We sell garden machines through dealers and want an all-wheel-drive robotic lawn mower with LiDAR for steep private gardens.
Owners of such gardens now mow by hand, because light robots slip on their slopes and a boundary wire is not accepted.

1. It keeps 1,200 m² mown within a day, recharges included, and runs 2.5 hours on a charge.
2. It drives up, down and across slopes of 35°. All wheels keep pulling over a 20 mm bump, and turning must not tear the turf.
3. It cuts at least 180 mm wide. The height is set from the phone, from 25 to 55 mm.
4. It is at most 650 mm long, 480 wide and 340 high, and at most 17 kg, so that one adult can carry it.
5. It uses our garden battery pack: 21.6 V, 6.1 Ah, 112 × 78.4 × 42.4 mm, 0.9 kg.
6. It fits our dock: two sprung contacts 34 mm apart, 195 mm above the ground, 3 A, with an infrared beacon above them.
7. It lives outdoors in sun and rain and is hosed down from below: IPX6.
8. It meets EN 50636-2-107. The owner can make it dead before touching it, and nobody else can then start it.
9. The owner renews the cutting edges with one hand tool. A dealer replaces a wheel drive without opening the sealed electronics.
10. We expect 50,000 a year, at a factory cost of no more than 450 euros.
11. Our plant and regular suppliers cover machining, sheet metal, welding, tube work, forging, several kinds of casting, plastics and rubber, sintering, coating and electronics assembly. New tooling is acceptable at this volume.

**Design reasoning**

## What the slope asks of a wheel

I allow 15 kg, or 147 N, and wheels of 85 mm radius.

- **Uphill at 35°:** 147 × sin 35° = 84 N. Rolling drag at a coefficient of 0.1 adds 12 N. Together that is 96 × 0.085 / 4 = 2.0 N m per wheel on average.
- **Across the slope:** this depends on the steering and is worked out below.
- **Shock:** one wheel may carry the whole machine, 150 N.

Two driven wheels would need 4.1 N m each and only half the weight would give grip, so four drives earn their cost. Even so, the ground must offer a grip of tan 35° = 0.7.

The pack holds 21.6 × 6.1 = 132 Wh. Over 2.5 hours that is a mean of 53 W. Computer, LiDAR and cameras take 16 W, which leaves 37 W for driving and cutting.

## Turning without tearing, and the other main choices

| Question | Taken | Rejected, and why |
|---|---|---|
| Steering | Left and right wheels at different speeds; free rollers on the front wheels | Four tyres: dragging the front sideways takes 74 N × 0.7 × 0.355 m = 18 N m and tears turf. Steered wheels: extra actuators and joints |
| Bumps | Front wheels on separate swing arms | Rigid frame: a bump under one wheel unloads another |
| Drive | Geared motor in each hub | Motors in the body: moving shafts through a sealed wall |
| Cut | One disc that cuts 200 mm | Two small discs: a second motor, lead and seal, against the cost aim |
| Height | Disc and motor slide together | Tilting deck: the cut is no longer level |
| Bumper | One long guide rod | Short guides: they lock when a corner is hit |

The rear wheels keep lugged tyres, so the mower turns about its rear axle. The charge contacts sit only about 80 mm behind that axle, so the tail swings little when the mower backs into the dock.

The rollers have a price. Across a 35° slope the front axle slides downhill with about 42 N, which is 42 × 0.355 = 15 N m of yaw. The wheels hold it with 1.9 N m each, or 2.1 with drag. Sideways, only the rear tyres hold: 84 N on about 147 × cos 35° / 2 = 60 N of load, which asks for a grip of 1.4.

## One motor, four times

Each hub motor has a 10:1 gear with three stepped planets (24/48 and 18/90 teeth). It is rated at 2.4 N m, with 5 N m at peak. That fits the torque across the slope; uphill, the rear wheels need more than the rating, as the check below shows. Making all four alike gives 200,000 a year from one set of tools, which serves the cost aim.

The steel axle stands still and the shell turns on two bearings, with the wheel's middle between them. A 150 N load splits into about 66 and 84 N. At the clamp the axle is 12 mm across, with a 6 mm bore and a flat. A front wheel's outer rollers stand 57 mm from it, so it sees up to 150 × 57 = 8.6 N m, or about 60 MPa.

The lead leaves through the axle's bore and plugs into a sealed socket under the floor. Four clamp screws, one plug and the tray under the plug free a drive, and the body stays shut.

## Keeping four wheels down

Each front arm pivots 146 mm from its wheel's middle and swings ±10°, or ±25 mm at the wheel. The coil spring is compressed from 108 to 95 mm at 3.6 N/mm, which gives 47 N. At the wheel that is 47 × cos 18° × 65 / 146 = 20 N.

Two rubber buffers per arm stiffen and damp it to an estimated 1.9 N/mm at the wheel. A 20 mm bump under one wheel then moves each arm about 10 mm. The lighter wheel keeps about 37 − 19 = 18 N.

A lifted wheel drops further and draws a magnet away from a Hall switch. That is the lift sensor. Lifting only the tail escapes it, so the rear wheels need sprung swing arms with lift switches too; room for them under the tail has to be checked.

## The cutter and its height

Six thin blades swing freely under a moulded disc at 3,000 rpm and fold back from a stone. Their corners sweep 199.8 mm. The motor drives the disc directly and is screwed to a die-cast shield, which takes its heat.

Motor and disc hang in a cup on two 8 mm rods. A self-locking 2 mm lead screw moves it from 20 to 65 mm. The screw stands 20.5 mm behind the rods and the sleeves are 26 mm long, so the cup would jam only at a friction above 26 / (2 × 20.5) = 0.63. A silicone bellows closes the floor.

## A bumper that moves when its corner is hit

The bumper is 416 mm wide. Its 12 mm rod runs in two bushes 140 mm apart, so a push at the end locks it only above a friction of 140 / (2 × 208) = 0.34. Bushes 28 mm apart would lock at 0.07. Two posts keep the bumper level, carry the springs and press the switches.

## Shells, materials and processes

A moulded tub and an upper housing close on a soft gasket in a groove, with 12 screws from below. Coloured covers go over the housing. The LiDAR and cameras stand in a finned metal head, which sheds their 8 W.

| Pieces | Material | Process, and what it asks |
|---|---|---|
| Tub, side guards, trays, motor cup | PP-GF30 | Injection moulding; draft, slides for the tub |
| Upper housing | PC-ABS | Injection moulding |
| Covers, bumper | ASA, for sunlight | Injection moulding; bosses instead of inserts |
| Keypad panel, stop cap, safety key | PC | Injection moulding |
| Motor shells and covers, arms, rear beam, head, shield | Aluminium A380 | Die casting; only seats, grooves, holes and threads are cut |
| Cradle, bracket, bridge, axle clamps | Stainless 304 | Stamping; even sheet thickness |
| Axles, shafts, rods | Stainless 303 | Turning |
| Omni wheel frames, rear rims, disc | PA6-GF30 | Injection moulding |
| Rollers | TPU on acetal cores | Overmoulding |
| Rear tyres | EPDM | Pressed in a mould |
| Blades | Stainless 420 | Stamped, hardened, ground |

We buy stators, rotors, gear sets, bearings, seals, the blade and lift motors, lead screw, pack, computer, LiDAR, cameras, plugs and standard screws.

## Leads, stop and key

Motor phases, Hall sensors and thermistor share one lead per wheel, with slack at the arms. Leads to the housing lie in loops, so they can be plugged in while it is held above the tub.

The stop button cuts the motor supply. A removable key holds a magnet over a reed switch. Without it the main supply cannot turn on. Another magnet in the socket would also close that switch. So after each switching on, though not after a recharge, the controller keeps the motor supply off until the owner's code is keyed in: six presses on four keys, one of 4⁶ = 4,096. Five wrong codes lock it for an hour. The controller stores their count and the time left to wait, so pulling the magnet out does not clear them.

## Order of assembly

1. Fit sockets, guards and charge port to the tub, then rods, cutter carriage, bridge and boards.
2. Dress the housing, lay the gasket and close the body.
3. From below, add cradle, rear beam, arms and motors. Slide the bumper in from the front, then fit trays, bellows, shield and disc from below.
4. Bolt on the wheels, slide in the pack, and fit the head and key.

## Check against the brief

| Target | Verdict |
|---|---|
| 1,200 m² a day | Met by calculation if a charge lasts 2.5 h: 0.3 m/s × 0.18 m = 194 m²/h, so 6.2 h of mowing and two recharges of a little over 2 h |
| 2.5 h on a charge | To be tested, with the current that holds the brakes open; thick grass can draw the blade motor's full 88 W |
| 35° slope | Up: missed at the rated 2.4 N m. At a grip of 0.7 a front wheel's 17 N give only 12 N of push, so each rear wheel must add 30 N and overcome 4 N of drag: 34 × 0.085 = 2.9 N m. How long the motor bears that below its 5 N m peak has to be worked out; if too briefly, it must be stronger. Grip up and down is to be tested. Across: torque met, 2.1 N m, but missed on grip, since the rear tyres would need 1.4 |
| 20 mm bump | Met by calculation on level ground, where 18 N stay on the lighter wheel; likely missed on a 35° climb, where each front wheel carries only about 17 N, less than the 19 N that the bump can take. Swing arms at the rear as well would cut that to 1.9 × 20 / 4 = 9.5 N and leave about 7 N, to be tested. An arm then falls up to (37 − 17) / 1.9 + 20 / 4 = 15.5 mm, so the lift switches are set to trip at 7°, or 146 × sin 7° = 18 mm; at 6°, or 15 mm, they would stop the mower there. A wheel in the air hangs at about 8°, and whether the switches tell the two apart is to be tested |
| Turf | To be tested |
| Cut 180 mm; 25 to 55 mm high | Met: 199.8 mm; 20 to 65 mm. Lift motor and Wi-Fi are there, but the phone's app that sets the height isn't shown yet |
| Size | Met: about 587 × 430 × 306 mm |
| 17 kg | 15 kg estimated; to be weighed. Brakes, steering and rear arms come on top and must stay within the other 2 kg |
| Pack and dock | Dock met: contacts 34 mm apart and 195 mm high, infrared eyes above. The bay narrows to 78.9 × 42.9 mm, 0.5 mm over the pack, so the tolerances of both have to be worked out |
| IPX6 | To be tested. For the sun, keypad panel, stop cap, key and head window need a UV-stabilised PC, and the upper housing, whose rim is bare, a PC-ABS of that kind |
| EN 50636-2-107 | Missed so far: the disc keeps turning when only the tail is lifted, and nothing senses contact there; the rest is to be tested |
| Dead without the key | Met by calculation: the circuit is dead without the key, and whoever puts another magnet in the socket has 5 chances in 4,096 an hour to hit the owner's code; the key's hold is to be tested |
| Edges and drives renewed | Met: one 3 mm hex key. Thread lock could be forgotten and free a blade, so the blade screws have a nylon lock patch instead. It is made for about five fastenings; a blade can be turned to four fresh edges, which takes four, and each blade set brings six new screws; drives unplug outside |
| 450 euros | Not costed; this needs suppliers' prices, above all for the LiDAR, before tools are ordered. Four equal motors, a single disc and moulded wheels serve it |

Weak spots that must go:

- Across a slope, only the rear tyres hold sideways. With a grip of 0.7 that is enough up to about 19° at best, so steeper parts have to be mown straight up and down. To hold at 35°, the front needs steered tyres after all: four tyres ask for 84 / 120 = 0.7. That adds actuators and joints.
- There is no parking brake. With the key out, the mower can roll on a slope. Each hub motor must get a spring-applied brake, so that the four hold the mower at 35° without current. Room for it in the hub, two wires more than the nine-pin plug takes and the current that holds it open have still to be settled.
- Nothing senses contact at the tail. It must get a bumper switch that stops wheels and disc. The rear wheels stand 4 mm further back than the hatch, so how it spans them and still leaves hatch and charge contacts free has to be worked out.

Smaller weak spots, also open:

- The rollers run unsealed in grit and will wear. The steered front tyres will do away with them.
- A strip of about 115 mm beside a wall stays uncut. Please say whether that will do.
- Above about 56 mm, the nose skid bends the grass ahead of the disc. If it does not rise again in time for a cut at 55 mm, the skid must sit higher.
- The rubber lips barely squeeze the safety key and must stand closer together.

Open points, not yet in the model that follows:

- Brakes and the switches for contact and lift at the tail hold up its release, since someone could get hurt.
- So do the front tyres and rear arms, without which the slope target is missed, and the hub motors' rating for the climb.

design.py (build123d, millimetres) builds the pieces and their assembly, and ends with product, the parts list, where each made piece names the folder of its shop programs. Its other words: bodies: what moves as one, the first standing still; joins: how the copies of a body hold; joints: a tree, each at 0 in the pose drawn; stops: copies that meet at the end of a range; couples: gears, screws, belts and cables; followers: pushed along until they touch; rolls: how it runs on the floor; springs: their two ends; cables: drawn only; order: each copy with the way it comes from, and how far; show: about six seconds of the product at work; along: threaded on before the wire is fixed; bends: pressed aside as the other moves; yearly: how many are made in a year; spec: the ratings, loads, sizes and flows of such a product; drives: what moves each axis; tolerances: datums, sizes and fits that matter, by piece. Part 1 of 4:

FILE: design.py
"""All-wheel-drive robotic lawn mower with a LiDAR head. x runs from the front axle to the tail, z up from the lawn."""

import math
from functools import cache

from build123d import *


SIDES = (-1, 1)  # left, right
CUT = Mode.SUBTRACT
KEEP = Mode.INTERSECT


def both(half):
    """A closed outline from the corners (x, y, radius) of its half on +y."""
    return [*half, *((x, -y, r) for x, y, r in reversed(half) if y)]


def upright(half):
    """A closed outline from the corners (u, v, radius) of its half on +u."""
    return [*half, *((-u, v, r) for u, v, r in reversed(half) if u)]


def pairs(spots):
    """Each spot (x, y, ...) on the left and on the right."""
    return [(x, side * y, *rest) for x, y, *rest in spots for side in (SIDES if y else (1,))]


def oblong(x0, x1, y0, y1, r=0):
    return [(x0, y0, r), (x1, y0, r), (x1, y1, r), (x0, y1, r)]


def polar(r, angle):
    return r * math.cos(math.radians(angle)), r * math.sin(math.radians(angle))


WHEELBASE, WHEEL_R = 355, 85
WALL, DRAFT = 3, 1

# Joint between tub and housing: its plan, its height along x, and the groove with the gasket
RIM = both([(-106, 44, 10), (-50, 55, 100), (64, 56, 16), (139, 198, 28), (308, 192, 34), (392, 72, 30), (426, 64, 10), (428, 0, 150)])
SEAM = [(-230, 121), (-106, 121), (76, 153), (126, 138), (520, 243)]
BELT, LEDGE, GROOVE, TONGUE = 11, 6, 8, 4
GROOVE_IN = (1.5, 4.1)
GASKET_SECTION = (2, 0.5, 5.7)  # foot, crest and free height
CASE_SCREWS = pairs([(-88, 24, 129), (112, 74, 160), (158, 160, 157), (236, 160, 173), (298, 150, 187), (402, 50, 206)])

# Chassis tub
FLOOR = 105
DECK = FLOOR + WALL
TAIL_X = 424
HULL = both([(-100, 40, 8), (-50, 49.5, 100), (68, 50, 16), (143, 192, 24), (252, 188, 6), (260, 128, 20), (300, 64, 30), (388, 62, 40), (TAIL_X, 57, 5)])
SKIRT_Y, SKIRT_Z = 177, 66
SKIRT = both([(73, 52, 10), (139, SKIRT_Y, 8), (248, SKIRT_Y, 6), (255, 125, 20), (290, 60, 20)])
COMB_Y = (88, 106, 124, 142, 160)
TAIL_RIBS, TAIL_RAILS = (326, 345, 365, 384), (140, 168)
FLANK_PANEL = [(152, 110, 3), (246, 110, 1), (249, 155, 1), (152, 129, 3)]
TAIL_PANEL = [(394, 110, 2), (415, 110, 2), (415, 198, 2), (394, 193, 2)]
BAY_X, BAY_Y, BAY_Z = 317, 40.5, (108.4, 153.4)
HATCH_SEAT = 426
HATCH_SCREWS = [(side * 49, z) for side in SIDES for z in (114, 148)]
PORT_SEAT, PORT_SCREWS = 430.6, [(side * 30, 176) for side in SIDES]
PORT_LEAD, PORT_HOLE, DOCK_LEAD = (0, 190), 8, 2.3
GUARD_SCREWS, GUARD_SEAT = [(160, 82), (208, 82)], 178
SKID_SCREWS, SKID_SEAT = pairs([(-58.5, 35), (57, 36)]), 93
POST_Y = 19  # of the bumper's posts and switches
BRACKET_SCREWS, SWITCH_SCREWS = pairs([(-78, 30)]), pairs([(-43, POST_Y)])
CRADLE_SCREWS = pairs([(-18, 25), (28, 25)])
BEAM_SCREWS = pairs([(WHEELBASE - 12, 50), (WHEELBASE + 12, 50)])
TRAY_SCREWS = pairs([(318, 48), (398, 28)])
WHEEL_SOCKETS, VENT = pairs([(56, 14), (304, 24)]), (304, 0)
BUMPER_SOCKET, SOCKET_TOP = (-44, 35.5), DECK + 12
SOCKET_NECK, PLUG_END = 9, 22  # so far under the floor
BAY_SOCKET, PANEL_HOLE = (0, 140), 12.3  # for M12
BOARD_X, BOARD_Y, BOARD_Z, BOARD_SIZE = 188, 110, 116, (120, 76)
BOARD_HOLES = [(sx * 55, sy * 33) for sx in SIDES for sy in SIDES]
HALL_SCREWS = pairs([(4, 38)])
COMPUTER_SCREWS, COMPUTER_Z = pairs([(328, 28), (392, 28)]), 167
DISC_X, CUP_HOLE = 180, 76
ROD_R, ROD_TURN, ROD_D, ROD_SEAT, EAR_LOW = 55, 55, 8, 108, 112  # the rods stand near the lead screw, so that the cup can't cock
RODS = pairs([(DISC_X + polar(ROD_R, ROD_TURN)[0], polar(ROD_R, ROD_TURN)[1])])
CUFF_R, CUFF = 41, 6  # the spigot for the bellows
LEAD_X = DISC_X + 52
BRIDGE_SCREWS, BRIDGE_SEAT = pairs([(272, 14)]), 119

# The dome that top shell, keypad and rear cover are cut from; one row to an outline of its cage:
# height at DOME_X, slope, tip, front corner, rear corner, root of the tail, tail corner, x of the tail's middle
DOME_X = 143
DOME = [
    (137, 0.265, (76, 68, 8), (140, 194, 26), (307, 189, 32), (391, 70, 26), (425, 62, 12), 427),
    (161, 0.245, (77, 67, 8), (141, 193, 26), (305, 188, 32), (389, 68, 26), (422, 60, 12), 425),
    (180, 0.225, (78, 67, 8), (147, 191, 26), (298, 184, 32), (379, 64, 26), (415, 55, 12), 422),
    (195, 0.18, (82, 67, 8), (153, 159, 22), (296, 145, 36), (371, 63, 26), (411, 54, 12), 419),
    (224, 0.08, (121, 58, 8), (148, 94, 16), (306, 97, 40), (363, 60, 26), (405, 50, 12), 414),
    (238, 0.03, (136, 24, 8), (148, 44, 14), (314, 54, 40), (349, 41, 26), (385, 32, 12), 392),
    (241, 0.031, (220, 10, 6), (240, 20, 16), (305, 24, 40), (335, 19, 26), (352, 14, 8), 356),
]
DOME_PULLS = [1, 3, 3, 2, 2, 1.5, 1]
ROOF = [
    DOME[0],
    (171, 0.225, (80, 67, 8), (146, 183, 26), (300, 176, 34), (381, 65, 26), (415, 55, 12), 421),
    (210, 0.114, (116, 56, 8), (153, 110, 20), (305, 106, 40), (365, 58, 26), (405, 49, 12), 414),
]
SKIN, HOUSING_SINK = 2.3, 5
SHELL_EDGE = [(20, 191), (134, 151), (520, 254)]
SHELL_PLAN = both([(143.5, 21, 4), (150.5, 30, 4), (150.5, 57.5, 8), (60, 81.5, 0), (60, 230, 0), (420, 230, 0), (420, 148, 0), (288, 53, 0)])
SHELL_SCREWS = pairs([(172, 84, 210), (200, 146, 190), (276, 132, 206), (212, 44, 226)])
DECK_SCREWS, DECK_SEAT = pairs([(386, 48)]), 232
DECK_LINE = ((300, 65), (392, 38))  # a groove along each side of the rear cover's top
DECK_BOSSES = pairs([(338, 44, 230)])
GAP = 0.5

# Nose, and the seat of the head
SPINE = both([(-137, 0, 90), (-128, 40.5, 16), (-50, 55.4, 100), (63.8, 56.4, 16), (104, 132, 0), (175, 132, 0)])
MOUNT_Z, MOUNT_TILT = 170, 18
MOUNT_SLOPE = math.tan(math.radians(MOUNT_TILT))
MOUNT_X, MOUNT_Y = 1, 90
MOUNT_SCREWS = [(MOUNT_X + side * 28, 40) for side in SIDES]
MOUNT_RIBS = (-32, 21.5)
SEAT_Z, SEAT_SLOPE = 197, 0.227
SEAT = both([(62, 21, 4), (51, 30, 4), (51, 54, 8), (149, 55, 8), (149, 30, 4), (142, 21, 4)])
SEAT_FOOT = both([(59, 20, 4), (48, 29, 4), (48, 80, 8), (152, 89, 8), (152, 29, 4), (145, 20, 4)])
WELL, WELL_Z = both([(73, 22, 5), (80, 42, 5), (124, 42, 5), (132, 26, 5)]), 192
WELL_LEAD = (122, 0)
HEAD_SCREWS = pairs([(64, 31), (140, 41)])
NOSE_PLAN = both([(-131, 0, 90), (-123, 39, 16), (-52, 55.5, 100), (47, 56, 6), (48.5, 28.5, 4), (59.5, 19.5, 4)])
NOSE_CROWN = [(-140, 131), (-98, 154), (-50, 178), (0, 197), (66, 212)]
NOSE_ARCH = [(0, 0), (26, 1.4), (48, 6.2), (60, 12.5)]  # y, and how far it falls
NOSE_SCREWS = [(-72, 0, 152), (-20, 0, 175), (42, 0, 201)]
HOOD = [(8, 213), (36, 217), (66, 215.5)]
LAMP = upright([(23, 201, 2), (16.5, 211, 2)])
LAMP_LEAD = (27, 0)

# Keypad, stop button, rain sensor, side lights
KEYPAD = both([(227, 42, 8), (265, 66, 8), (317, 30, 8)])
STOP = both([(250, 18, 4), (286, 36, 5), (304, 23, 5)])
STOP_X, STOP_TOP, STOP_TRAVEL, COLLAR_Z = 280, 255, 3, 238
STOP_FEET = pairs([(266, 16), (290, 22)])
SAFETY_KEY, SAFETY_SEAT = oblong(247.4, 257, -9.5, 9.5, 1.5), 246  # it stands in a notch of the stop cap
SAFETY_X, SAFETY_BLADE, SAFETY_MAGNET = 252.2, (5.6, 14), (3, 10)
KEYS, KEY_SKIRT = pairs([(246, 35), (264, 48)]), 7
PAD_Z, PCB, MAT = 226, 1.6, 1.5
MAT_Z = PAD_Z + PCB + MAT
PAD_WELL, PAD_EDGE, PAD_OPENING = (2.6, 5), 5.6, 22  # the wall round the board and the board's edge, from the panel's outline
PAD_WIRES = (268, 0)
PAD_SCREWS = pairs([(238, 20), (281, 42)])
RAIN_LEAD, STRIP_LEAD = (204, 0), (251, 174.6)
STRIP_WAY = [(STRIP_LEAD[0], 189.6, 180.2), (STRIP_LEAD[0], 166, 182)]
RAIN_X, RAIN_Z, RAIN_PINS = 188, 238.5, 4.5
RAIN = oblong(RAIN_X - 6.5, RAIN_X + 6.5, -12, 12, 2)
RAIN_SCREWS, RAIN_SEAT = pairs([(RAIN_X, 19)]), 227
STRIP_X = (256, 356)

# Side guards with their hand pockets; outlines are (x, z)
GUARD_Y = 213
GUARD = [(78, 47, 6), (269, 47, 6), (260, 108, 7), (134, 108, 3), (127, 118, 4), (87, 118, 6)]
INSERT = [(98, 58, 7), (245, 58, 7), (238, 103, 5), (104, 103, 5)]
POCKET = [(107, 64, 4), (240, 64, 4), (235, 96, 4), (110, 96, 4)]
POCKET_BACK, POCKET_Y = [(120, 72, 3), (237, 72, 3), (233, 94, 3), (121, 94, 3)], 193
POCKET_COLUMNS = (136, 184, 230)

# Trays under nose and tail
SKID, SKID_Z = both([(-100, 40, 8), (-50, 49.5, 100), (70, 50, 4)]), 58
TRAY, TRAY_Z = both([(291.5, 58, 6), (326, 62, 8), (329, 131, 6), (381, 131, 6), (384, 61, 8), (423, 56, 6)]), 62
TRAY_WALL = 2.6
DRAIN_D, SKID_DRAINS, TRAY_DRAINS = 6, pairs([(-52, 16), (56, 16)]), pairs([(310, 12), (400, 12), (WHEELBASE, 110)])

# Battery hatch and charge port; outlines are (y, z)
BAY = oblong(-BAY_Y, BAY_Y, *BAY_Z, 4)
HATCH, HATCH_X = upright([(48, 84, 8), (57, 104, 8), (57, 163, 6)]), 435
BAY_MOUTH, HATCH_SEAL = (2 * BAY_Y, BAY_Z[1] - BAY_Z[0]), (3.5, 3)
HATCH_BACK = upright([(45.5, 88, 7), (55.5, 106, 7), (55.5, 155, 5)])
PORT, PORT_X = oblong(-38, 38, 166, 229.5, 6), 433
CONTACTS, CONTACT = [(side * 17, 195) for side in SIDES], (24, 14, 0.76)
DOCK_EYE, DOCK_WINDOW = oblong(-24, 24, 210, 222, 3), oblong(-15, 15, 212, 220, 2)  # the receiver's face, and the hole behind it
BATTERY, BATTERY_PAD = (112, 78.4, 42.4), 3  # the hatch's ribs squeeze the pad by a third

# Bumper
BUMPER_X, BUMPER_JOINT, BUMPER_RIM, BUMPER_BACK, BUMPER_TRAVEL = -146, -128, -123, -114, 6  # a groove runs round between joint and rim
BUMPER = oblong(-208, 208, 68, 117, 6)
BUMPER_SCREWS, BUMPER_SEAT = [(side * y, 88) for side in SIDES for y in (62, 142)], -128
POST_Z, POST_SHOULDER, POST_GUIDES = 90, -88, (16.3, 10.7)
# The bumper slides on one long rod, in two bushes 140 apart, so that a hit at its end does not lock it; the posts keep it level
SLIDE_D, SLIDE_X, SLIDE_EYE, SLIDE_BOSS = 12, (-132.5, 50), 14, (19, -135, -103.5)
SLIDE_TIP, SLIDE_CONE = 11.4, SLIDE_BOSS[2] - SLIDE_X[0]  # the rod's front end tapers as its socket does
BRACKET_X, BRACKET_Y, BRACKET_Z, SHEET = (-96, -68), 35, 78, 1.9
BUMPER_SPRING = dict(wire=0.9, outer=13.6, active_coils=4, free_length=28, fitted_length=BRACKET_X[1] - SHEET - POST_SHOULDER)
STOP_WASHER = (15, 22, 1)  # under the spring
STOP_SPRING = dict(wire=1.1, outer=21, active_coils=3, free_length=32, fitted_length=STOP_TOP - 2.4 - MAT_Z - STOP_WASHER[2])

# LiDAR head; outlines are (y, z)
HEAD_FRONT, HEAD_SPLIT, HEAD_BACK, HEAD_Z, HEAD_TOP, HEAD_WALL = 68, 101, 124, 228, 306, 2.4
HEAD = upright([(42, HEAD_Z, 2), (54, 243, 2), (54, 285, 2), (44, 298, 2)])
HEAD_FACE = upright([(38, 238, 2), (46, 243, 2), (46, 275, 2), (36, 280, 2)])
HEAD_REAR = upright([(38, 236, 2), (50, 246, 2), (50, 284, 2), (42, 297, 2)])
CREST_Y = 28
HEAD_RIM = upright([*HEAD[:4], (CREST_Y, HEAD[3][1], 0.5), (CREST_Y, HEAD_TOP, 3)])
RIM_SEAL, RIM_GAP = 1.5, 1.2  # the gasket between the head's halves, free and squeezed
HEAD_TABS = [oblong(49.8, 56, 256, 272), oblong(22, 32, 226, 232.2), oblong(-8, 8, 301.8, 308)]  # they locate the halves and the gasket
HEAD_VENT = (14, 252)
HEAD_JOINT = [(side * y, z) for side in SIDES for y, z in ((43, 287.5), (42, 238.5))]
NECK_SCREWS, NECK_LEAD, NECK_HOLE = pairs([(88, 15)]), (90.5, 0), 16  # the plugs pass it one by one
NECK_RAIL = 12.5  # so high that the neck's threads end blind, and the head stays sealed
NECK_WAYS = pairs([(-3, 0, 3.5), (3, 3.4, 2.5)])
LENSES, LENS_Z, CAMERA_X = (-30, 0, 30), 250, 80
CAMERA_SCREWS = [(side * 15, LENS_Z) for side in SIDES]
LIDAR_WINDOW = oblong(-21, 21, 264, 298, 3)
LIDAR_SCREWS = [(side * 14, 268) for side in SIDES]
FOOT_PAD = 4.6
HEAD_SEAL = (0.8, 5.1, 1.5)  # from and to, outside the well, and thickness

# Front suspension and rear beam
PIVOT_Y, SWING = 25, 10
CRADLE_X, CRADLE_Y, CRADLE_Z = (-35.2, 45.2), 45, 75
ARM_X, ARM_TOP = (-32, 42), 96
CLAMP_Y, CLAMP_Z, CLAMP = (109, 126), WHEEL_R - 5, (38, 30, 3.04)
CLAMP_SCREWS = [(side * 12.5, y) for side in SIDES for y in CLAMP_Y]
ARM = [(ARM_X[0], 8.5, 3), (ARM_X[1], 8.5, 3), (ARM_X[1], 60, 20), (38, 102, 10), (19, 112, 6), (19, 133, 3), (-19, 133, 3), (-19, 84, 20), (ARM_X[0], 52, 20)]
BUFFERS, BUFFER = pairs([(-12, PIVOT_Y + side * 12) for side in SIDES]), (36, 8, 8)  # the level arm squeezes each by 0.9
STOP_RIB_X, STOP_RIBS = (24, 36), {-SWING: (9.5, 12.5), SWING: (41, 44)}  # they meet the cradle at the ends of the swing
DROP_MAGNET = (14, 38)
SPRING_TOP, SPRING_SEAT = 23, -72  # along the strut, from the mount's underside
# The coil, 3.6 N/mm, carries the mower; with the two buffers the wheel has 1.9 N/mm and is damped. The steepest slope moves an arm
# by 4 degrees. Only a lifted wheel falls further, to 8 by its own weight, and trips the drop switch at 7
WHEEL_SPRING = dict(wire=2.2, outer=19, active_coils=14, free_length=108, fitted_length=SPRING_TOP - SPRING_SEAT)
SHAFT_D, SHAFT_GROOVE, SHAFT_FLAT, SHAFT_END, EYE_D, CLIP = 7.95, 6, 3.2, 2.8, 8.1, 0.7

# Hub motor; z runs outward from its inboard face
MOTOR_Y, MOTOR_FACE, MOTOR_R, FLANGE_R = 136, 62, 42.5, 50
MODULE, SUN_TEETH, PLANET_TEETH = 0.6, 24, (48, 18)  # three stepped planets on a fixed carrier
RING_TEETH = SUN_TEETH + sum(PLANET_TEETH)
GEAR_RATIO = PLANET_TEETH[0] / SUN_TEETH * RING_TEETH / PLANET_TEETH[1]
SHAFT_PRESS, SEAT_PRESS, RING_PRESS, LEAD_IN = 0.02, 0.01, 0.08, 0.5  # interference; about M7 for the bearings' outer rings, which turn
SHAFT_SLIP = 0.01  # about g6: their inner rings stand still, and slide on
AXLE_STEPS = [(12, -37, -2.8), (15 - SHAFT_SLIP, 0, 11), (17, 11, 12.5), (15 + SHAFT_PRESS, 12.5, 23.5), (12 - SHAFT_SLIP, 23.5, 37), (10, 37, 52), (8 - SHAFT_SLIP, 52, 58.5)]  # diameter, from, to
AXLE_BORE, SEAL_D, AXLE_BUNG = 6, 22, 8
OUTLET_Z, OUTLET_TILT, OUTLET_D = 11.5, 60, 5.5  # the lead's slanted way out of the bore
CLIP_GROOVE = (11.5, 35, 36.1)  # diameter, from, to
CARRIER_SQUARE, STATOR_FLAT = (4.1, 44, 52), (6.8, 13, 24)  # from the axis, from, to
CARRIER_END, SUN_Z, SUN_SCREW_Z = 52.1, 34, 36.3
SUN_SCREWS = [polar(16.5, 120 * k) for k in range(3)]
COVER_SCREWS = [polar(46, 30 + 60 * k) for k in range(6)]
SPIGOT_D, SPIGOT_PLAY, RING_D, RING_Z, CAST_STOCK = 79, 0.06, 77, (38.3, 49), 0.4
RING_GROOVE = (78.6, 1.6)  # diameter and width, for the snap ring behind the ring gear
WHEEL_BOLTS, WHEEL_PILOT = [polar(33.5, 60 * k) for k in range(6)], 20

# Wheels
WEB = MOTOR_FACE + WALL
ROWS, ROLLERS, ROLLER_R, ROLLER_LENGTH, ROLLER_GROOVES = (18, 52), 8, 70, 40, (-13, -6.5, 0, 6.5, 13)
SPOKES = (37, 14.5)  # where the first spoke of each row stands
PIN_D, PIN_LENGTH, ROLLER_BORE, SPOKE_HALF = 4, 50, 4.2, 4.5
CARRIER_GATE = polar(55, SPOKES[1])  # the hub has a dimple over it
OMNI_SCREWS = [polar(48, sum(SPOKES) / 2 + 90 * k) for k in range(4)]
BAY_ROOT = 51.9
TREAD_R, TYRE_Z, LUGS, FIRST_LUG = 79, (2.5, 72), 10, 16
RIM_R, TYRE_STRETCH = (74.3, 73.5), 1.6
TRIM_R, TRIM_Z, BOLT_SEAT = (54.3, 59.8), 75, 70.2

# Cutter; z runs up from the blades' underside
CUT_LOW, CUT_HIGH, CUT_HEIGHT = 20, 65, 50
BLADES, BLADE, BLADE_R, BLADE_HOLE, BLADE_BEVEL = 6, (35, 18, 0.61), 76, 6, 15
BLADE_SPOTS = [polar(BLADE_R, 360 * k / BLADES) for k in range(BLADES)]
DISC_R, DISC_Z, HUB_Z = 86, 1, 11
HUB_SCREWS = [polar(12.5, 120 * k) for k in range(3)]
HUB_STEPS = [(12, HUB_Z - 3, HUB_Z), (36, HUB_Z, HUB_Z + 7), (20, HUB_Z + 7, 25.5)]  # diameter, from, to
HUB_BORE, SET_SCREW_Z = 8, 21.8
CUP_Z, CUP_TOP, SHIELD_WALL, SLEEVE_BORE = 19, 118, 2.5, 8.2
BLADE_MOTOR_Z, BLADE_MOTOR, MOTOR_FLANGE = 26, (57, 60), (63.6, 3)
SHIELD_BORE, SHIELD_HUB, CUP_GROOVE = 18.6, 28, (29.3, 31.3, 1.2)  # radii; the groove takes an O-ring 59 x 1.5
CUP_SCREWS = [polar(24, 45 + 90 * k) for k in range(4)]
NUT_Z, NUT_SCREWS = 109, [(LEAD_X - DISC_X, side * 8.5) for side in SIDES]
HOME_MAGNET, MAGNET_Z = (0, -42.5), 110.5
BELLOWS_BORE, BELLOWS_FLANGE, BELLOWS_WALL = 29.5, 2, 2.6
BRIDGE_Z, BRIDGE_LEG, LEAD_PITCH = CUT_HIGH + CUP_TOP, 262, 2
BRIDGE_PLAN = both([(208, 32, 8), (168, 36, 4), (168, 65, 4), (200, 65, 10), (254, 30, 10), (BRIDGE_LEG + 20, 30, 3)])
GEARBOX_SCREWS = [(LEAD_X + side * 10, 23) for side in SIDES]

# Where the wheels stand, and what is in each motor: bearing as (bore, outside, width, inner ring's outside, z)
WHEELS = {"front left": (0, -1), "front right": (0, 1), "rear left": (WHEELBASE, -1), "rear right": (WHEELBASE, 1)}
BEARINGS = {"Cover": (15, 24, 5, 17.9, 6), "Rotor": (12, 21, 5, 14.9, 23.5), "Shell": (8, 19, 6, 11.5, 53)}
ROTOR_SPAN = 6.5  # from the rotor's first bearing to its second

# Sockets on the boards, from each board's middle
MAIN_SOCKETS = {
    "battery": (38, -29), "motors": (16, -29), "lift": (-6, -31), "keypad": (-30, -32), "link": (-54, -14), "sensors": (-54, 12), "lamps": (-36, 32),
    "rain": (-22.5, 32), "head": (-8, 32), "dock": (5, 32), "computer": (53, 14), "pack": (53, 1), "charge": (53, -10),
}
DRIVE_SOCKETS = {"front right": (-35, 30), "blade": (0, 30), "rear right": (35, 30), "front left": (-35, -30), "rear left": (35, -30), "motors": (54, 0), "link": (-55, 0)}
SOCKET_Z = BOARD_Z + PCB + 6
UP, DOWN, FORE, AFT = (0, 0, 1), (0, 0, -1), (-1, 0, 0), (1, 0, 0)


def bends(corners, inset=0, z=0, slope=0):
    """For each rounded corner (x, y, radius), drawn in by inset, on the plane z + slope * x: where its arc starts, the corner, where the arc ends, and half its angle."""
    flat = [Vector(x, y) for x, y, _ in corners]
    hand = math.copysign(1, sum(p.cross(q).Z for p, q in zip(flat, flat[1:] + flat[:1])))
    points, radii, found = [], [], []
    for k, p in enumerate(flat):
        a, b = (p - flat[k - 1]).normalized(), (flat[(k + 1) % len(flat)] - p).normalized()
        q = p + Vector(-a.Y - b.Y, a.X + b.X) * (hand * inset / (1 + a.dot(b)))
        points.append(Vector(q.X, q.Y, z + slope * q.X))
        radii.append(corners[k][2] and max(corners[k][2] - inset * math.copysign(1, a.cross(b).Z * hand), 0.5))
    for k, (p, r) in enumerate(zip(points, radii)):
        a, b = (p - points[k - 1]).normalized(), (points[(k + 1) % len(points)] - p).normalized()
        half = math.radians(a.get_angle(b)) / 2
        found.append((p - a * r * math.tan(half), p, p + b * r * math.tan(half), half))
    return found


def outline(corners, inset=0, z=0, slope=0):
    """The closed wire through those corners."""
    found, edges = bends(corners, inset, z, slope), []
    for k, (start, corner, end, _) in enumerate(found):
        edges.append(Edge.make_line(found[k - 1][2], start))
        if corners[k][2]:
            edges.append(Edge.make_tangent_arc(start, corner - start, end))
    return Wire(edges)


def sculpted(cage, pulls):
    """A smooth body that runs from the first outline of a cage to the last, drawn toward those between by their pulls."""
    faces = []
    for k in range(len(cage[0])):
        faces.append(Face.make_bezier_surface([[row[k - 1][2], row[k][0]] for row in cage], [[pull, pull] for pull in pulls]))
        faces.append(Face.make_bezier_surface([row[k][:3] for row in cage], [[pull, pull * math.cos(row[k][3]), pull] for row, pull in zip(cage, pulls)]))
    for row in (cage[0], cage[-1]):
        faces.append(Face(Wire([edge for k, bend in enumerate(row) for edge in (Edge.make_line(row[k - 1][2], bend[0]), Edge.make_tangent_arc(bend[0], bend[1] - bend[0], bend[2]))])))
    return Solid(Shell(faces))


def blend(*wires):
    """The solid that runs straight from each outline to the next."""
    return Solid.make_loft(wires, ruled=True)


def taper(corners, z0, z1, inset=0, draft=DRAFT):
    """An outline at z0, drafted so that it narrows toward z1."""
    if not draft:
        return Solid.extrude(Face(outline(corners, inset, z0)), (0, 0, z1 - z0))
    return blend(outline(corners, inset, z0), outline(corners, inset + abs(z1 - z0) * math.tan(math.radians(draft)), z1))


def peg(x, y, z0, z1, d, draft=0):
    """A round boss or hole, d across at z0, drafted so that it narrows toward z1."""
    base, high = Plane((x, y, z0), x_dir=(1, 0, 0), z_dir=(0, 0, z1 - z0)), abs(z1 - z0)
    return Solid.make_cone(d / 2, d / 2 - high * math.tan(math.radians(draft)), high, base) if draft else Solid.make_cylinder(d / 2, high, base)


def pilot(x, y, z0, z1, d):
    """A cored hole for a tapping screw, entered at z0; d is its size half-way down."""
    return peg(x, y, z0, z1, d + abs(z1 - z0) * math.tan(math.radians(0.6)), 0.6)


def block(x0, x1, y0, y1, z0, z1):
    return Solid.make_box(x1 - x0, y1 - y0, z1 - z0, Plane((x0, y0, z0)))


def across(profile, y0=-300, y1=300):
    """A side profile (x, z) drawn across the machine."""
    return Solid.extrude(Face(Wire.make_polygon([(x, y0, z) for x, z in profile])), (0, y1 - y0, 0))


def under(line, rise=0):
    """All that lies under a line (x, z) of the side view."""
    return across([*((x, z + rise) for x, z in line), (line[-1][0], -50), (line[0][0], -50)])


def height(line, x):
    (x0, z0), (x1, z1) = next(pair for pair in zip(line, line[1:]) if x <= pair[1][0])
    return z0 + (z1 - z0) * (x - x0) / (x1 - x0)


def turned(profile):
    """A section (radius, z) revolved about z."""
    return Solid.revolve(Face(Wire.make_polygon([(r, 0, z) for r, z in profile])), 360, Axis.Z)


def around(shape, count, start=0):
    return [Rot(0, 0, start + 360 * k / count) * shape for k in range(count)]


def mirrored(shapes):
    """The shapes and their images on the other side."""
    return [*shapes, *(shape.mirror(Plane.XZ) for shape in shapes)]


def other_hand(part):
    with BuildPart() as piece:
        add(part)
        mirror(about=Plane.XZ, mode=Mode.REPLACE)
    return piece.part


@cache
def belt(z0, z1, inset0, inset1):
    """A plate of the rim's plan that follows the seam, from z0 to z1 above it."""
    parts = []
    for (x0, low), (x1, high) in zip(SEAM[1:], SEAM[2:]):
        slope = (high - low) / (x1 - x0)
        plate = blend(outline(RIM, inset0, low - slope * x0 + z0, slope), outline(RIM, inset1, low - slope * x0 + z1, slope))
        parts += (plate & block(x0 - 20 * (not parts), x1, -300, 300, 0, 400)).solids()
    return parts[0].fuse(*parts[1:]).clean()


def seam(rise=0):
    """All that lies under the joint between tub and housing."""
    return under(SEAM, rise)


def hull(wall):
    return taper(HULL, FLOOR + wall, 240, wall, -0.7)


def comb_rib(y):
    """One of the ribs on the wall behind a front wheel."""
    (x0, y0, _), (x1, y1, _) = HULL[2:4]
    x = x0 + (x1 - x0) * (y - y0) / (y1 - y0)
    top = height(SEAM, x) - BELT
    rows = [(x + 5.5, 1.35, 97.8, top + 1), (x - 4, 1.2, 98.5, top - 1), (x - 7, 1.15, 99, 122), (x - 25, 0.85, 100, 104)]
    return Plane.YZ * blend(*(outline(oblong(y - half, y + half, z0, z1), z=at) for at, half, z0, z1 in rows))


def soffit():
    """A wedge under the wing over a rear wheel, which gives the mould's slide its draft"""
    ends = (TAIL_RIBS[0] - 4, TAIL_PANEL[1][0] + 2)
    section = lambda y, drop: Wire.make_polygon([(x, y, height(SEAM, x) - BELT + rise) for x, rise in zip(ends + ends[::-1], (-drop, -drop, 1, 1))])
    return blend(section(50, 1.45), section(180, 0.15)) & taper(RIM, 150, 230, 1, 0)


@cache
def make_chassis_tub():
    bay = oblong(-BAY_Y, BAY_Y, *BAY_Z, 4)
    board_spots = [(BOARD_X + x, side * BOARD_Y + y) for side in SIDES for x, y in BOARD_HOLES] + HALL_SCREWS
    with BuildPart() as tub:
        add([hull(0) & seam(-4), belt(-BELT, 0, 0.3, 0)])
        # Ribs and the sunk panels on the flanks
        add(mirrored([comb_rib(y) for y in COMB_Y]))
        ribs = [Plane.XZ * taper(oblong(x - 1.3, x + 1.3, FLOOR + 2, height(SEAM, x) - BELT + 1.5), 61, 72) for x in TAIL_RIBS]
        rails = [Plane.XZ * taper(oblong(TAIL_RIBS[0], TAIL_RIBS[-1], z - 1.3, z + 1.3), 61, 70) for z in TAIL_RAILS]
        add(mirrored(ribs + rails + [soffit()]))
        add(mirrored([Plane.XZ * panel - hull(1.2) for panel in (taper(FLANK_PANEL, 196, 184, draft=3), taper(TAIL_PANEL, 63.6, 54, draft=3))]), mode=CUT)
        tail_wall = block(TAIL_X - 12, TAIL_X + 5, -80, 80, FLOOR, 230) - taper(RIM, 231, FLOOR - 1, 6.3, 0.55)
        add([(hull(WALL) & seam(-6)) - tail_wall, belt(WALL - BELT, 2, 6.6, 6.3)], mode=CUT)
        add(belt(-GROOVE, 1, GROOVE_IN[0] + 0.1, GROOVE_IN[0] - 0.05) - belt(-GROOVE - 1, 2, GROOVE_IN[1] - 0.12, GROOVE_IN[1] + 0.06), mode=CUT)
        # Skirt round the cutting chamber
        add(taper(SKIRT, FLOOR + 1, SKIRT_Z, draft=0.6) - taper(SKIRT, FLOOR + 2, SKIRT_Z - 1, 2.9, -0.6))
        add(mirrored([Plane.XZ * taper([(x - 7, z - 7, 6), (x + 7, z - 7, 6), (x + 7.7, FLOOR + 1, 0), (x - 7.7, FLOOR + 1, 0)], SKIRT_Y - 1, GUARD_SEAT, draft=0) for x, z in GUARD_SCREWS]))
        add([Plane.XZ * peg(x, z, side * 170, side * 180, 4) for x, z in GUARD_SCREWS for side in SIDES], mode=CUT)
        # Battery bay, with the seats of hatch and charge port
        add(taper(oblong(BAY_X - 2.8, TAIL_X - 1, -BAY_Y - 2.6, BAY_Y + 2.6, 3), DECK - 1, BAY_Z[1] + 2.6, draft=0.6))
        add(Plane.YZ * taper(bay, TAIL_X - 1, HATCH_SEAT, -3.4))
        add([Plane.YZ * peg(y, z, TAIL_X - 1, HATCH_SEAT + 4, 7.6, 1) for y, z in HATCH_SCREWS])
        add([Plane.YZ * peg(y, z, TAIL_X - 1, PORT_SEAT, 7.6, 1) for y, z in PORT_SCREWS])
        add([Plane.YZ * taper(bay, HATCH_SEAT + 1, BAY_X, draft=0.55), Plane.YZ * peg(*BAY_SOCKET, BAY_X + 1, BAY_X - 5, PANEL_HOLE), Plane.YZ * peg(*PORT_LEAD, TAIL_X + 3, TAIL_X - 5, PORT_HOLE)], mode=CUT)
        add([Plane.YZ * peg(y, z, HATCH_SEAT + 5, HATCH_SEAT - 3.5, 2.4) for y, z in HATCH_SCREWS] + [Plane.YZ * peg(y, z, PORT_SEAT + 1, PORT_SEAT - 7.6, 2.4) for y, z in PORT_SCREWS], mode=CUT)
        # Towers for the housing's screws, hollow from below
        tower = lambda x, y, z: peg(x, y, z, FLOOR + 1, 14.6, -0.6)
        add([tower(x, y, z) - seam(1 - BELT) if x > 260 and abs(y) > 100 else tower(x, y, z) for x, y, z in CASE_SCREWS])
        add(mirrored([taper(oblong(x - 6, x + 6, y, y + 14), z, FLOOR + 1, draft=-0.6) & hull(2) & seam(WALL - BELT) for x, y, z in CASE_SCREWS if x > BAY_X and y > 0]))
        add(mirrored([taper(oblong(x - 6.8, x + 6.8, BAY_Y + 1.4, y), BAY_Z[1] - 2, FLOOR + 1, draft=-0.6) for x, y, _ in CASE_SCREWS if x > BAY_X and y > 0]))
        add([peg(x, y, z - WALL, FLOOR - 2, 9.6, -0.6) for x, y, z in CASE_SCREWS] + [peg(x, y, z + 1, z - 4, 4.6) for x, y, z in CASE_SCREWS], mode=CUT)
        # Bosses for what is screwed on from below
        add([peg(x, y, DECK - 1, FLOOR + 14.5, 9.4, 1) for x, y in BRACKET_SCREWS + SWITCH_SCREWS + CRADLE_SCREWS + BEAM_SCREWS])
        add([peg(x, y, FLOOR + 1, SKID_SEAT, 8.4, 1) for x, y in SKID_SCREWS + TRAY_SCREWS])
        add([taper(oblong(x - 13, x + 3, y + side * 6.1 - 0.9, y + side * 6.1 + 0.9), FLOOR + 1, FLOOR - 2) for x, y in SWITCH_SCREWS for side in SIDES])  # rails for the bumper's switches
        # The bumper's bracket slides in between two rails, up to a rib
        add(mirrored([taper(oblong(-90, -72, BRACKET_Y + 0.15, BRACKET_Y + 2), FLOOR + 1, FLOOR - 4)]) + [taper(oblong(BRACKET_X[1], BRACKET_X[1] + 2.2, -10, 10), FLOOR + 1, FLOOR - 5)])
        add([pilot(x, y, FLOOR - 1, FLOOR + 12.5, 3.5) for x, y in BRACKET_SCREWS + SWITCH_SCREWS + CRADLE_SCREWS + BEAM_SCREWS] + [pilot(x, y, SKID_SEAT - 1, FLOOR, 2.9) for x, y in SKID_SCREWS + TRAY_SCREWS], mode=CUT)
        # Bosses for boards, computer and lift
        add([peg(x, y, DECK - 1, BOARD_Z, 6.8, 1) for x, y in board_spots] + [peg(x, y, BAY_Z[1] + 1, COMPUTER_Z, 7, 1) for x, y in COMPUTER_SCREWS])
        add([peg(x, y, DECK - 1, BRIDGE_SEAT, 9.4, 1) for x, y in BRIDGE_SCREWS] + [peg(x, y, DECK - 1, EAR_LOW, 14, 1) for x, y in RODS] + [peg(LEAD_X, 0, DECK - 1, DECK + 6, 11, 1)])
        add([peg(DISC_X, 0, DECK - 1, DECK + 6, CUP_HOLE + 6, 1), peg(DISC_X, 0, FLOOR + 1, FLOOR - CUFF, 2 * CUFF_R + 0.1, 0.6)])
        add([pilot(x, y, BOARD_Z + 1, FLOOR + 2, 2.4) for x, y in board_spots] + [pilot(x, y, COMPUTER_Z + 1, COMPUTER_Z - 9, 2.4) for x, y in COMPUTER_SCREWS], mode=CUT)
        add([pilot(x, y, BRIDGE_SEAT + 1, FLOOR + 1.5, 3.5) for x, y in BRIDGE_SCREWS] + [peg(x, y, EAR_LOW + 1, ROD_SEAT, ROD_D + 0.1) for x, y in RODS] + [peg(LEAD_X, 0, DECK + 7, DECK, 5.3)], mode=CUT)
        add([peg(DISC_X, 0, FLOOR - CUFF - 1, DECK + 7, CUP_HOLE, -0.7)] + [peg(x, y, FLOOR - 1, ROD_SEAT + 1, 4.5) for x, y in RODS] + [peg(x, y, FLOOR - 1, DECK + 1, PANEL_HOLE) for x, y in [*WHEEL_SOCKETS, VENT]] + [peg(*BUMPER_SOCKET, FLOOR - 1, DECK + 1, 8.3)], mode=CUT)
    return tub.part


@cache
def make_housing_gasket():
    """A ring of silicone, 30 Shore A, in the tub's groove, drawn free: its tall crest follows the tongue where the housing bows between its screws"""
    (foot, crest, high), middle = GASKET_SECTION, sum(GROOVE_IN) / 2
    lean = (foot - crest) / 2 / high
    with BuildPart() as gasket:
        add(belt(-GROOVE, high - GROOVE, middle - foot / 2, middle - crest / 2))
        add(belt(-GROOVE - 1, high - GROOVE + 1, middle + foot / 2 + lean, middle + crest / 2 - lean), mode=CUT)
    return gasket.part


def contour(row, sink):
    z, slope, *corners, tail = row
    return both([*corners, (tail, 0, 1.2 * corners[-1][1])]), sink, z - slope * DOME_X - sink, slope


@cache
def dome(sink):
    return sculpted([bends(*contour(row, sink)) for row in DOME], DOME_PULLS)


@cache
def dome_skin():
    return dome(0) - dome(SKIN)


def roof(wall):
    """The housing's own, faceted dome under the covers"""
    return blend(*(outline(*contour(row, HOUSING_SINK + 0.85 * wall)) for row in ROOF))


def seat_level(x):
    return SEAT_Z + SEAT_SLOPE * x


def over_seat(corners, inset, z0, z1):
    """A plate that lies along the head's seat, from z0 to z1 above it, drafted toward z1."""
    return blend(outline(corners, inset, SEAT_Z + z0, SEAT_SLOPE), outline(corners, inset + 0.02 * abs(z1 - z0), SEAT_Z + z1, SEAT_SLOPE))


def spine(wall):
    """Nose and head seat as one body."""
    ramp = lambda x: (x, MOUNT_Z + MOUNT_SLOPE * x)
    nose = under([(-145, 126.5), (-128, 132), (-53 - wall, 161 - wall / 3), ramp(-51 - wall), ramp(72)], -1.05 * wall)
    hump = blend(outline(SEAT_FOOT, wall, 140 - wall), outline(SEAT, wall, SEAT_Z - wall, SEAT_SLOPE))
    plan = taper(SPINE, 115, 240, 4.3, 0.6) if wall else taper(SPINE, 115, 240, -0.2, 1.2)
    return (nose + hump) & plan


def on_mount(x, y, z=0):
    """A place on the plane that the spring mounts lie on."""
    return Pos(0, 0, MOUNT_Z) * Rot(0, -MOUNT_TILT, 0) * Pos(x, y, z)


@cache
def make_upper_housing():
    seats = SHELL_SCREWS + DECK_BOSSES + NOSE_SCREWS + [(x, y, PAD_Z) for x, y in PAD_SCREWS]
    outside = spine(0) + roof(0)
    bulkhead = lambda x, lean: across([(-150, 110), (x, 110), (x + lean, 170), (-150, 170)], -60, 60)
    inside = (spine(WALL) - bulkhead(-101.9, 0.7)) + roof(WALL)
    with BuildPart() as housing:
        add([outside - seam(), belt(0, LEDGE, 0, 0.5) - block(-150, 52, -60, 60, 0, 200), belt(-TONGUE, 1, 1.8, 1.7)])
        # Flat seats for the covers' bosses: a pedestal where they lie above the roof, a cup where they lie in it
        add([peg(x, y, z, z - 22, 15, -1) for x, y, z in seats] + [peg(x, y, DECK_SEAT, DECK_SEAT - 10, 12, -1) for x, y in DECK_SCREWS])
        room = inside.cut(*(peg(x, y, z - WALL, z + 14, 15.6, -1) for x, y, z in seats)).fuse(*(peg(x, y, z - WALL, z - 26, 10, -1) for x, y, z in seats))
        room = room.cut(taper(WELL, WELL_Z - WALL, 240, -2.2, -1))
        add([room, belt(-TONGUE - 1, WALL, 3.8, 3.95), spine(WALL) & bulkhead(-104.7, -0.7)], mode=CUT)
        add([peg(x, y, z, z + 16, 10.4, -1) for x, y, z in seats] + [peg(x, y, z + 1, z - 4, 4) for x, y, z in seats], mode=CUT)
        # Well for the head's plugs, with the bed of its gasket and four inserts
        add([peg(x, y, seat_level(x) - 1.8, seat_level(x) - 13.5, 10.4, 1) for x, y in HEAD_SCREWS])
        add([taper(WELL, WELL_Z, 240, 0.6, -1), over_seat(WELL, -5.45, 1, -1.2), peg(*WELL_LEAD, WELL_Z + 1, WELL_Z - 4, 14)], mode=CUT)
        add([peg(x, y, seat_level(x) + 2, seat_level(x) - 11, 5) for x, y in HEAD_SCREWS], mode=CUT)
        # Bosses for the tub's and the rear cover's screws, and posts that bear the keypad's board under the stop button
        half_wall = spine(WALL / 2) + roof(WALL / 2)
        add([peg(x, y, z, z + 45, 9, -0.6) & half_wall for x, y, z in CASE_SCREWS] + [peg(x, y, DECK_SEAT - 0.5, DECK_SEAT - 14, 8.4, 1) for x, y in DECK_SCREWS])
        add([pilot(x, y, z - 1, z + 14.5, 3.4) for x, y, z in CASE_SCREWS] + [pilot(x, y, DECK_SEAT + 4, DECK_SEAT - 12, 2.8) for x, y in DECK_SCREWS] + [peg(x, y, DECK_SEAT, DECK_SEAT + 5, 13, -1) for x, y in DECK_SCREWS], mode=CUT)
        add([peg(x, y, PAD_Z, PAD_Z - 12, 4, -1) - roof(WALL / 2) for x, y in STOP_FEET])
        # The well round that board is open to the body below, and the key mat closes it above
        add(taper(KEYPAD, PAD_Z + PCB, 210, PAD_WELL[0], -1) - taper(KEYPAD, PAD_Z + PCB + 1, 209, PAD_WELL[1], 1) - roof(WALL / 2))
        add(peg(*PAD_WIRES, 208, PAD_Z, PAD_OPENING), mode=CUT)
        # Ribs that tie the two spring mounts together, and holes for their screws and for leads
        add([taper(oblong(x - 1.2, x + 1.2, -60, 60), MOUNT_Z + MOUNT_SLOPE * x, MOUNT_Z + MOUNT_SLOPE * x - 17, draft=0.7) & spine(WALL / 2) for x in MOUNT_RIBS])
        spots = [on_mount(x, y, -WALL / 2).position for x, y in pairs(MOUNT_SCREWS)]
        add([peg(p.X, p.Y, p.Z - 4, p.Z + 4, 5.4) for p in spots] + [peg(*LAMP_LEAD, 170, 184, 6), peg(*RAIN_LEAD, 205, 220, 8)] + [peg(x, y, 172, 198, 6) for x, y in pairs([STRIP_LEAD])], mode=CUT)
    return housing.part


def cover_bosses(spots, skin, d=7.6):
    return [peg(x, y, z, z + 30, d, -0.6) & skin for x, y, z in spots]


@cache
def make_top_shell():
    rain = [(x, y, RAIN_SEAT) for x, y in RAIN_SCREWS]
    with BuildPart() as shell:
        add(dome_skin())
        add(under(SHELL_EDGE), mode=CUT)
        add(taper(SHELL_PLAN, 140, 260, 0.25, 0), mode=KEEP)
        add([taper(KEYPAD, 200, 260, -GAP, 0), taper(RAIN, 220, 260, -0.3, 0)], mode=CUT)
        add(cover_bosses(SHELL_SCREWS, dome(SKIN / 2)) + cover_bosses(rain, dome(SKIN / 2), 6.2))
        add([pilot(x, y, z - 1, z + 11, 2.8) for x, y, z in SHELL_SCREWS] + [pilot(x, y, z - 1, z + 8.5, 2.3) for x, y, z in rain], mode=CUT)
    return shell.part


@cache
def make_rear_cover():
    with BuildPart() as cover:
        add(dome_skin())
        add(seam(LEDGE + 0.4), mode=CUT)
        add(block(280, TAIL_X + 1, -200, 200, 0, 300), mode=KEEP)  # a small land for the gate
        add([taper(SHELL_PLAN, 140, 260, -0.25, 0), taper(KEYPAD, 200, 260, -GAP, 0)], mode=CUT)
        add(mirrored([taper([(x, y + side * 0.6, 0) for side in SIDES for x, y in DECK_LINE[::side]], 230, 260, draft=0) - dome(0.5)]), mode=CUT)
        add(cover_bosses(DECK_BOSSES, dome(SKIN / 2)) + cover_bosses([(x, y, DECK_SEAT) for x, y in DECK_SCREWS], dome(SKIN / 2), 12))
        add([pilot(x, y, z - 1, z + 11, 2.8) for x, y, z in DECK_BOSSES] + [peg(x, y, DECK_SEAT + 2.5, 255, 8, -2) for x, y in DECK_SCREWS] + [peg(x, y, DECK_SEAT - 1, DECK_SEAT + 3, 4) for x, y in DECK_SCREWS], mode=CUT)
    return cover.part


def safety_blade(play=0):
    thick, wide = SAFETY_BLADE
    return oblong(SAFETY_X - thick / 2 - play, SAFETY_X + thick / 2 + play, -wide / 2 - play, wide / 2 + play, 1)


def stop_notch(play, draft):
    """The room of the safety key's socket in the stop cap."""
    (_, y0, _), (x1, _, r), (_, y1, _), _ = SAFETY_KEY
    return taper(oblong(240, x1, y0, y1, r), COLLAR_Z - 4, STOP_TOP + 1, -play, draft)


@cache
def make_keypad_panel():
    posts, rim = [(x, y, PAD_Z + PCB) for x, y in PAD_SCREWS], MAT_Z - MAT / 5
    with BuildPart() as panel:
        add(dome_skin())
        add(taper(KEYPAD, 200, 260, draft=0), mode=KEEP)
        add([taper(STOP, COLLAR_Z, 250, -2.4, -1) & dome(SKIN / 2), *cover_bosses(posts, dome(SKIN / 2), 6.4), *cover_bosses([(x, y, PAD_Z + PCB + KEY_SKIRT) for x, y in KEYS], dome(SKIN / 2), 13.4)])
        add([taper(STOP, COLLAR_Z - 1, 260, -0.5, 0.6)] + [peg(x, y, 230, 255, 10.8, 0.7) for x, y in KEYS] + [pilot(x, y, z - 1, z + 11, 2.4) for x, y, z in posts], mode=CUT)
        # The safety key's socket
        add([taper(SAFETY_KEY, SAFETY_SEAT - 3, z, draft=0.6) for z in (COLLAR_Z, SAFETY_SEAT)])
        add(blend(outline(safety_blade(0.2), z=COLLAR_Z - 1), outline(safety_blade(0.1), z=SAFETY_SEAT - 3), outline(safety_blade(0.4), z=SAFETY_SEAT + 1)), mode=CUT)
        # The rib that squeezes the mat on the well's wall, with drains for the rain that falls on the mat
        rib = (taper(KEYPAD, rim, 250, PAD_WELL[0] + 0.4, -0.6) - taper(KEYPAD, rim - 1, 251, PAD_WELL[1] - 0.5, 0.6)) & dome(SKIN / 2)
        add(rib.cut(*(peg(x, y, rim - 1, rim + 3, 3.4, 3) for x, y in pairs([(230.8, 0), (265, 60.6), (313.2, 0)]))))
    return panel.part


@cache
def make_stop_cap():
    with BuildPart() as cap:
        add(blend(outline(STOP, 0, COLLAR_Z - 1), outline(STOP, 0.3, STOP_TOP - 4), outline(STOP, 4.2, STOP_TOP)))
        add(taper(STOP, COLLAR_Z - 2, COLLAR_Z, -2, 0))
        room = blend(outline(STOP, 2, COLLAR_Z - 3), outline(STOP, 2.4, STOP_TOP - 5), outline(STOP, 4.6, STOP_TOP - 2.4))
        add([room - stop_notch(2.4, -1), stop_notch(0.5, -0.6)], mode=CUT)
        # Feet that end the stroke on the mat, the post over the switch, and the spigot for the spring
        add([peg(x, y, STOP_TOP - 2, MAT_Z + STOP_TRAVEL, 4, 1) for x, y in STOP_FEET])
        add([peg(STOP_X, 0, STOP_TOP - 2, COLLAR_Z + 3, 4.4, 1), peg(STOP_X, 0, STOP_TOP - 2, STOP_TOP - 5.4, 18.4, 3) - peg(STOP_X, 0, STOP_TOP - 6, STOP_TOP, 16, 3)])
    return cap.part


@cache
def make_key_mat():
    """One silicone skin over the keypad's board, with the four keys. Drawn free: the panel squeezes its rim by a fifth,
    and its collars grip the panel's bosses and the stop switch. Each key's post ends 0.3 over a switch 5.1 high."""
    z, top = PAD_Z + PCB, KEY_SKIRT - 0.05
    key = turned([(5.9, 0), (7, 0), (6.9, top), (5.15, top), (5, 15.2), (4.3, 15.9), (0, 15.9), (0, 5.4), (2, 5.4), (2.6, top - 0.55), (5.8, top - 0.55)])
    collars = [(x, y, 6.1) for x, y in PAD_SCREWS] + [(STOP_X, 0, 11.7)]
    with BuildPart() as mat:
        add(taper(KEYPAD, z - 3, MAT_Z, PAD_WELL[0] - 1.4, 1))
        add([taper(KEYPAD, z - 4, z, PAD_WELL[0] - 0.05, 0)] + [peg(x, y, z - 1, MAT_Z + 1, 12.6) for x, y in KEYS], mode=CUT)
        add([Pos(x, y, z) * key for x, y in KEYS] + [peg(x, y, MAT_Z - 1, MAT_Z + 3, d + 2.8, 2) for x, y, d in collars])
        add([peg(x, y, z - 1, MAT_Z + 4, d) for x, y, d in collars], mode=CUT)
        # Two lips hold the safety key by its blade
        add(mirrored([taper(oblong(SAFETY_X - 2.5, SAFETY_X + 2.5, SAFETY_BLADE[1] / 2 - 0.3, SAFETY_BLADE[1] / 2 + 1.9, 0.5), MAT_Z - 1, MAT_Z + 4, draft=2)]))
    return mat.part

@cache
def make_safety_key():
    """Its magnet closes a reed switch through the mat."""
    (d, long), tip = SAFETY_MAGNET, MAT_Z + 0.5
    with BuildPart() as key:
        add(blend(outline(SAFETY_KEY, 0, SAFETY_SEAT), outline(SAFETY_KEY, 0.1, STOP_TOP - 2), outline(SAFETY_KEY, 1, STOP_TOP - 0.5)))
        add(blend(outline(safety_blade(), 0, SAFETY_SEAT), outline(safety_blade(), 0.16, tip + 0.5), outline(safety_blade(), 0.45, tip)))
        add(taper(oblong(SAFETY_X - d / 2, SAFETY_X + d / 2, -long / 2, long / 2), tip - 1, STOP_TOP - 3, -0.08, 0.55), mode=CUT)
    return key.part


RAIN_PIN_SPOTS = [(RAIN_X, side * RAIN_PINS, RAIN_Z - 7.5) for side in SIDES]


def make_rain_pin():
    """Its neck anchors it in the holder"""
    with BuildPart() as pin:
        add(turned([(0, 0), (1.5, 0), (1.5, 4.8), (1.1, 4.8), (1.1, 6.2), (1.5, 6.2), (1.5, 11.6), (1.1, 12), (0, 12)]))
    return pin.part


@cache
def make_rain_holder():
    with BuildPart() as holder:
        add([taper(oblong(RAIN_X - 8, RAIN_X + 8, -24, 24, 4), RAIN_SEAT - 2.2, RAIN_SEAT, draft=0), taper(RAIN, RAIN_SEAT - 1, RAIN_Z)])
        add(taper(RAIN, RAIN_SEAT - 3, RAIN_Z - 4, 2.2), mode=CUT)
        add([Pos(spot) * make_rain_pin() for spot in RAIN_PIN_SPOTS] + [peg(x, y, 220, 230, 3.3) for x, y in RAIN_SCREWS], mode=CUT)
    return holder.part


@cache
def make_side_light_left():
    with BuildPart() as strip:
        add(belt(LEDGE, LEDGE + 4, 2.6, 2.7))
        add(belt(LEDGE - 1, LEDGE + 5, 5.4, 5.3), mode=CUT)
        add(block(*STRIP_X, -220, 0, 100, 260), mode=KEEP)
    return strip.part


def make_side_light_right():
    return other_hand(make_side_light_left())


def crown(wall, line=NOSE_CROWN, arch=NOSE_ARCH):
    """All that lies under the nose's crown."""
    half, low = arch[-1]
    top = lambda x, z: Edge.make_spline([(x, y, z - drop) for y, drop in [*((-y, drop) for y, drop in arch[:0:-1]), *arch]])
    section = lambda x, z: Wire([top(x, z), *Wire.make_polygon([(x, half, z - low), (x, half, 50), (x, -half, 50), (x, -half, z - low)], close=False).edges()])
    return Solid.make_loft([section(x, z - 1.05 * wall) for x, z in line])


def hood(wall):
    body = Solid.make_loft([Plane.YZ * outline(upright([(36, 186 - 2 * wall, 0), (19, z, 6)]), wall, x) for x, z in [(HOOD[0][0] - 6, HOOD[0][1] - 1.4), *HOOD[1:]]])
    return body & across([(4 + wall, 186), (15 + wall, 222), (70, 222), (70, 186)])


@cache
def nose_body(wall):
    return crown(wall) + hood(wall)


def lamp_window():
    return Plane.YZ * taper(LAMP, 2, 16, -0.15, 1)


@cache
def make_nose_cover():
    with BuildPart() as cover:
        add(nose_body(0))
        add(taper(NOSE_PLAN, 110, 230, draft=0), mode=KEEP)
        add(nose_body(2.5), mode=CUT)
        add(lamp_window(), mode=CUT)
        add(cover_bosses(NOSE_SCREWS, nose_body(1.2)))
        add([pilot(x, y, z - 1, z + 11, 2.8) for x, y, z in NOSE_SCREWS], mode=CUT)
    return cover.part


@cache
def make_lamp():
    with BuildPart() as lamp:
        add(Plane.YZ * taper(LAMP, 12, 30, 0.2, 0))
        add(Plane.YZ * taper(LAMP, 11, 17, 1.2, 4), mode=CUT)
    return lamp.part


@cache
def make_lamp_lens():
    with BuildPart() as lens:
        add(Plane.YZ * taper(oblong(-14, 14, 204, 209, 2.4), 15.5, 17, draft=0))
    return lens.part


@cache
def make_side_guard_left():
    with BuildPart() as guard:
        add(Plane.XZ * taper(GUARD, GUARD_Y - 4.5, GUARD_Y))
        add(Plane.XZ * taper(GUARD, GUARD_Y - 5, GUARD_Y - 2.6, 2.2, 0), mode=CUT)
        add(Plane.XZ * taper(POCKET, GUARD_Y - 1, GUARD_SEAT, -5.8))
        # The bracket toward the tub, and the comb under the pocket
        add(Plane.XZ * blend(outline(oblong(91, 124, 108, 110.8), z=GUARD_Y - 2), outline(oblong(118, 123, 108.5, 110.3), z=174)))
        add([Plane.XZ * blend(outline(oblong(x - 1, x + 1, 50, 59.6), z=GUARD_Y - 2), outline(oblong(x - 0.7, x + 0.7, 57.5, 59.9), z=190)) for x in range(124, 232, 15)])
        add([Plane.XZ * taper(POCKET, GUARD_Y + 1, GUARD_SEAT + 2.6, -3.2)] + [Plane.XZ * peg(x, z, 170, 190, 4) for x, z in GUARD_SCREWS], mode=CUT)
    return guard.part


def pocket(wall):
    """The hand pocket, with three columns on its back."""
    room = blend(outline(POCKET, -wall, GUARD_Y + 2 - 1.5 * bool(wall)), outline(POCKET_BACK, -wall, POCKET_Y - wall))
    return room.cut(*(Solid.make_cylinder(9 - wall, 60, Plane((x, 50, POCKET_Y - 2.6), z_dir=(0, 1, 0))) for x in POCKET_COLUMNS))


@cache
def make_guard_insert_left():
    with BuildPart() as insert:
        add([Plane.XZ * blend(outline(INSERT, 0, GUARD_Y), outline(INSERT, 0.02, GUARD_Y + 1.2), outline(INSERT, 0.5, GUARD_Y + 1.8)), Plane.XZ * pocket(2.2)])
        add([Plane.XZ * peg(x, z, POCKET_Y - 1, GUARD_SEAT + 2.6, 7.6, 1) for x, z in GUARD_SCREWS])
        add([Plane.XZ * pocket(0)] + [Plane.XZ * pilot(x, z, GUARD_SEAT, POCKET_Y - 1.8, 2.8) for x, z in GUARD_SCREWS], mode=CUT)
    return insert.part


def make_side_guard_right():
    return other_hand(make_side_guard_left())


def make_guard_insert_right():
    return other_hand(make_guard_insert_left())


def screw_towers(spots, floor):
    """Hollow towers that carry a tray's screws up to the tub's bosses, and their holes."""
    holes = [peg(x, y, SKID_SEAT - WALL, floor - 4, 7.6, -0.7) for x, y in spots] + [peg(x, y, SKID_SEAT + 1, SKID_SEAT - 4, 4) for x, y in spots]
    return [peg(x, y, SKID_SEAT, floor + 1, 12.2, -0.7) for x, y in spots], holes


def drains(spots, floor):
    """Holes that let rain and wash water out of a tray"""
    return [peg(x, y, floor + TRAY_WALL + 1, floor - 1, DRAIN_D, -2) for x, y in spots]


def skid_body(wall):
    return taper(SKID, FLOOR + bool(wall), SKID_Z + wall, wall, 2) - under([(-110, 77), (-62, SKID_Z), (-50, SKID_Z - 4.75)], 1.08 * wall)


def tray_body(wall):
    return taper(TRAY, FLOOR + bool(wall), TRAY_Z + wall, wall, 2) - under([(286, 71), (302, TRAY_Z - 1), (408, TRAY_Z - 1), (430, 80)], 1.2 * wall)


def skid_notches():
    """For the swing arms and the bumper's stem."""
    return [Plane.XZ * taper([(-35, 66, 5), (45, 66, 5), (47.3, 108, 0), (-37.3, 108, 0)], -100, 100, draft=0), Plane.YZ * taper(upright([(33, 78, 3), (34.7, 108, 0)]), -140, -90, draft=0)]


def tray_notch():
    """For the rear beam."""
    return Plane.XZ * taper([(WHEELBASE + x, z, r) for x, z, r in upright([(20, 72, 3), (22, 108, 0)])], -170, 170, draft=0)


@cache
def make_nose_skid():
    towers, holes = screw_towers(SKID_SCREWS, SKID_Z)
    with BuildPart() as skid:
        add(skid_body(0))
        add(skid_body(TRAY_WALL), mode=CUT)
        add(towers + [taper(oblong(-44, 52, y - 1.2, y + 1.2, 1), SKID_Z + 1, SKID_Z - 1.5, draft=5) for y in (-24, -8, 8, 24)])
        add(holes + skid_notches() + drains(SKID_DRAINS, SKID_Z), mode=CUT)
    return skid.part
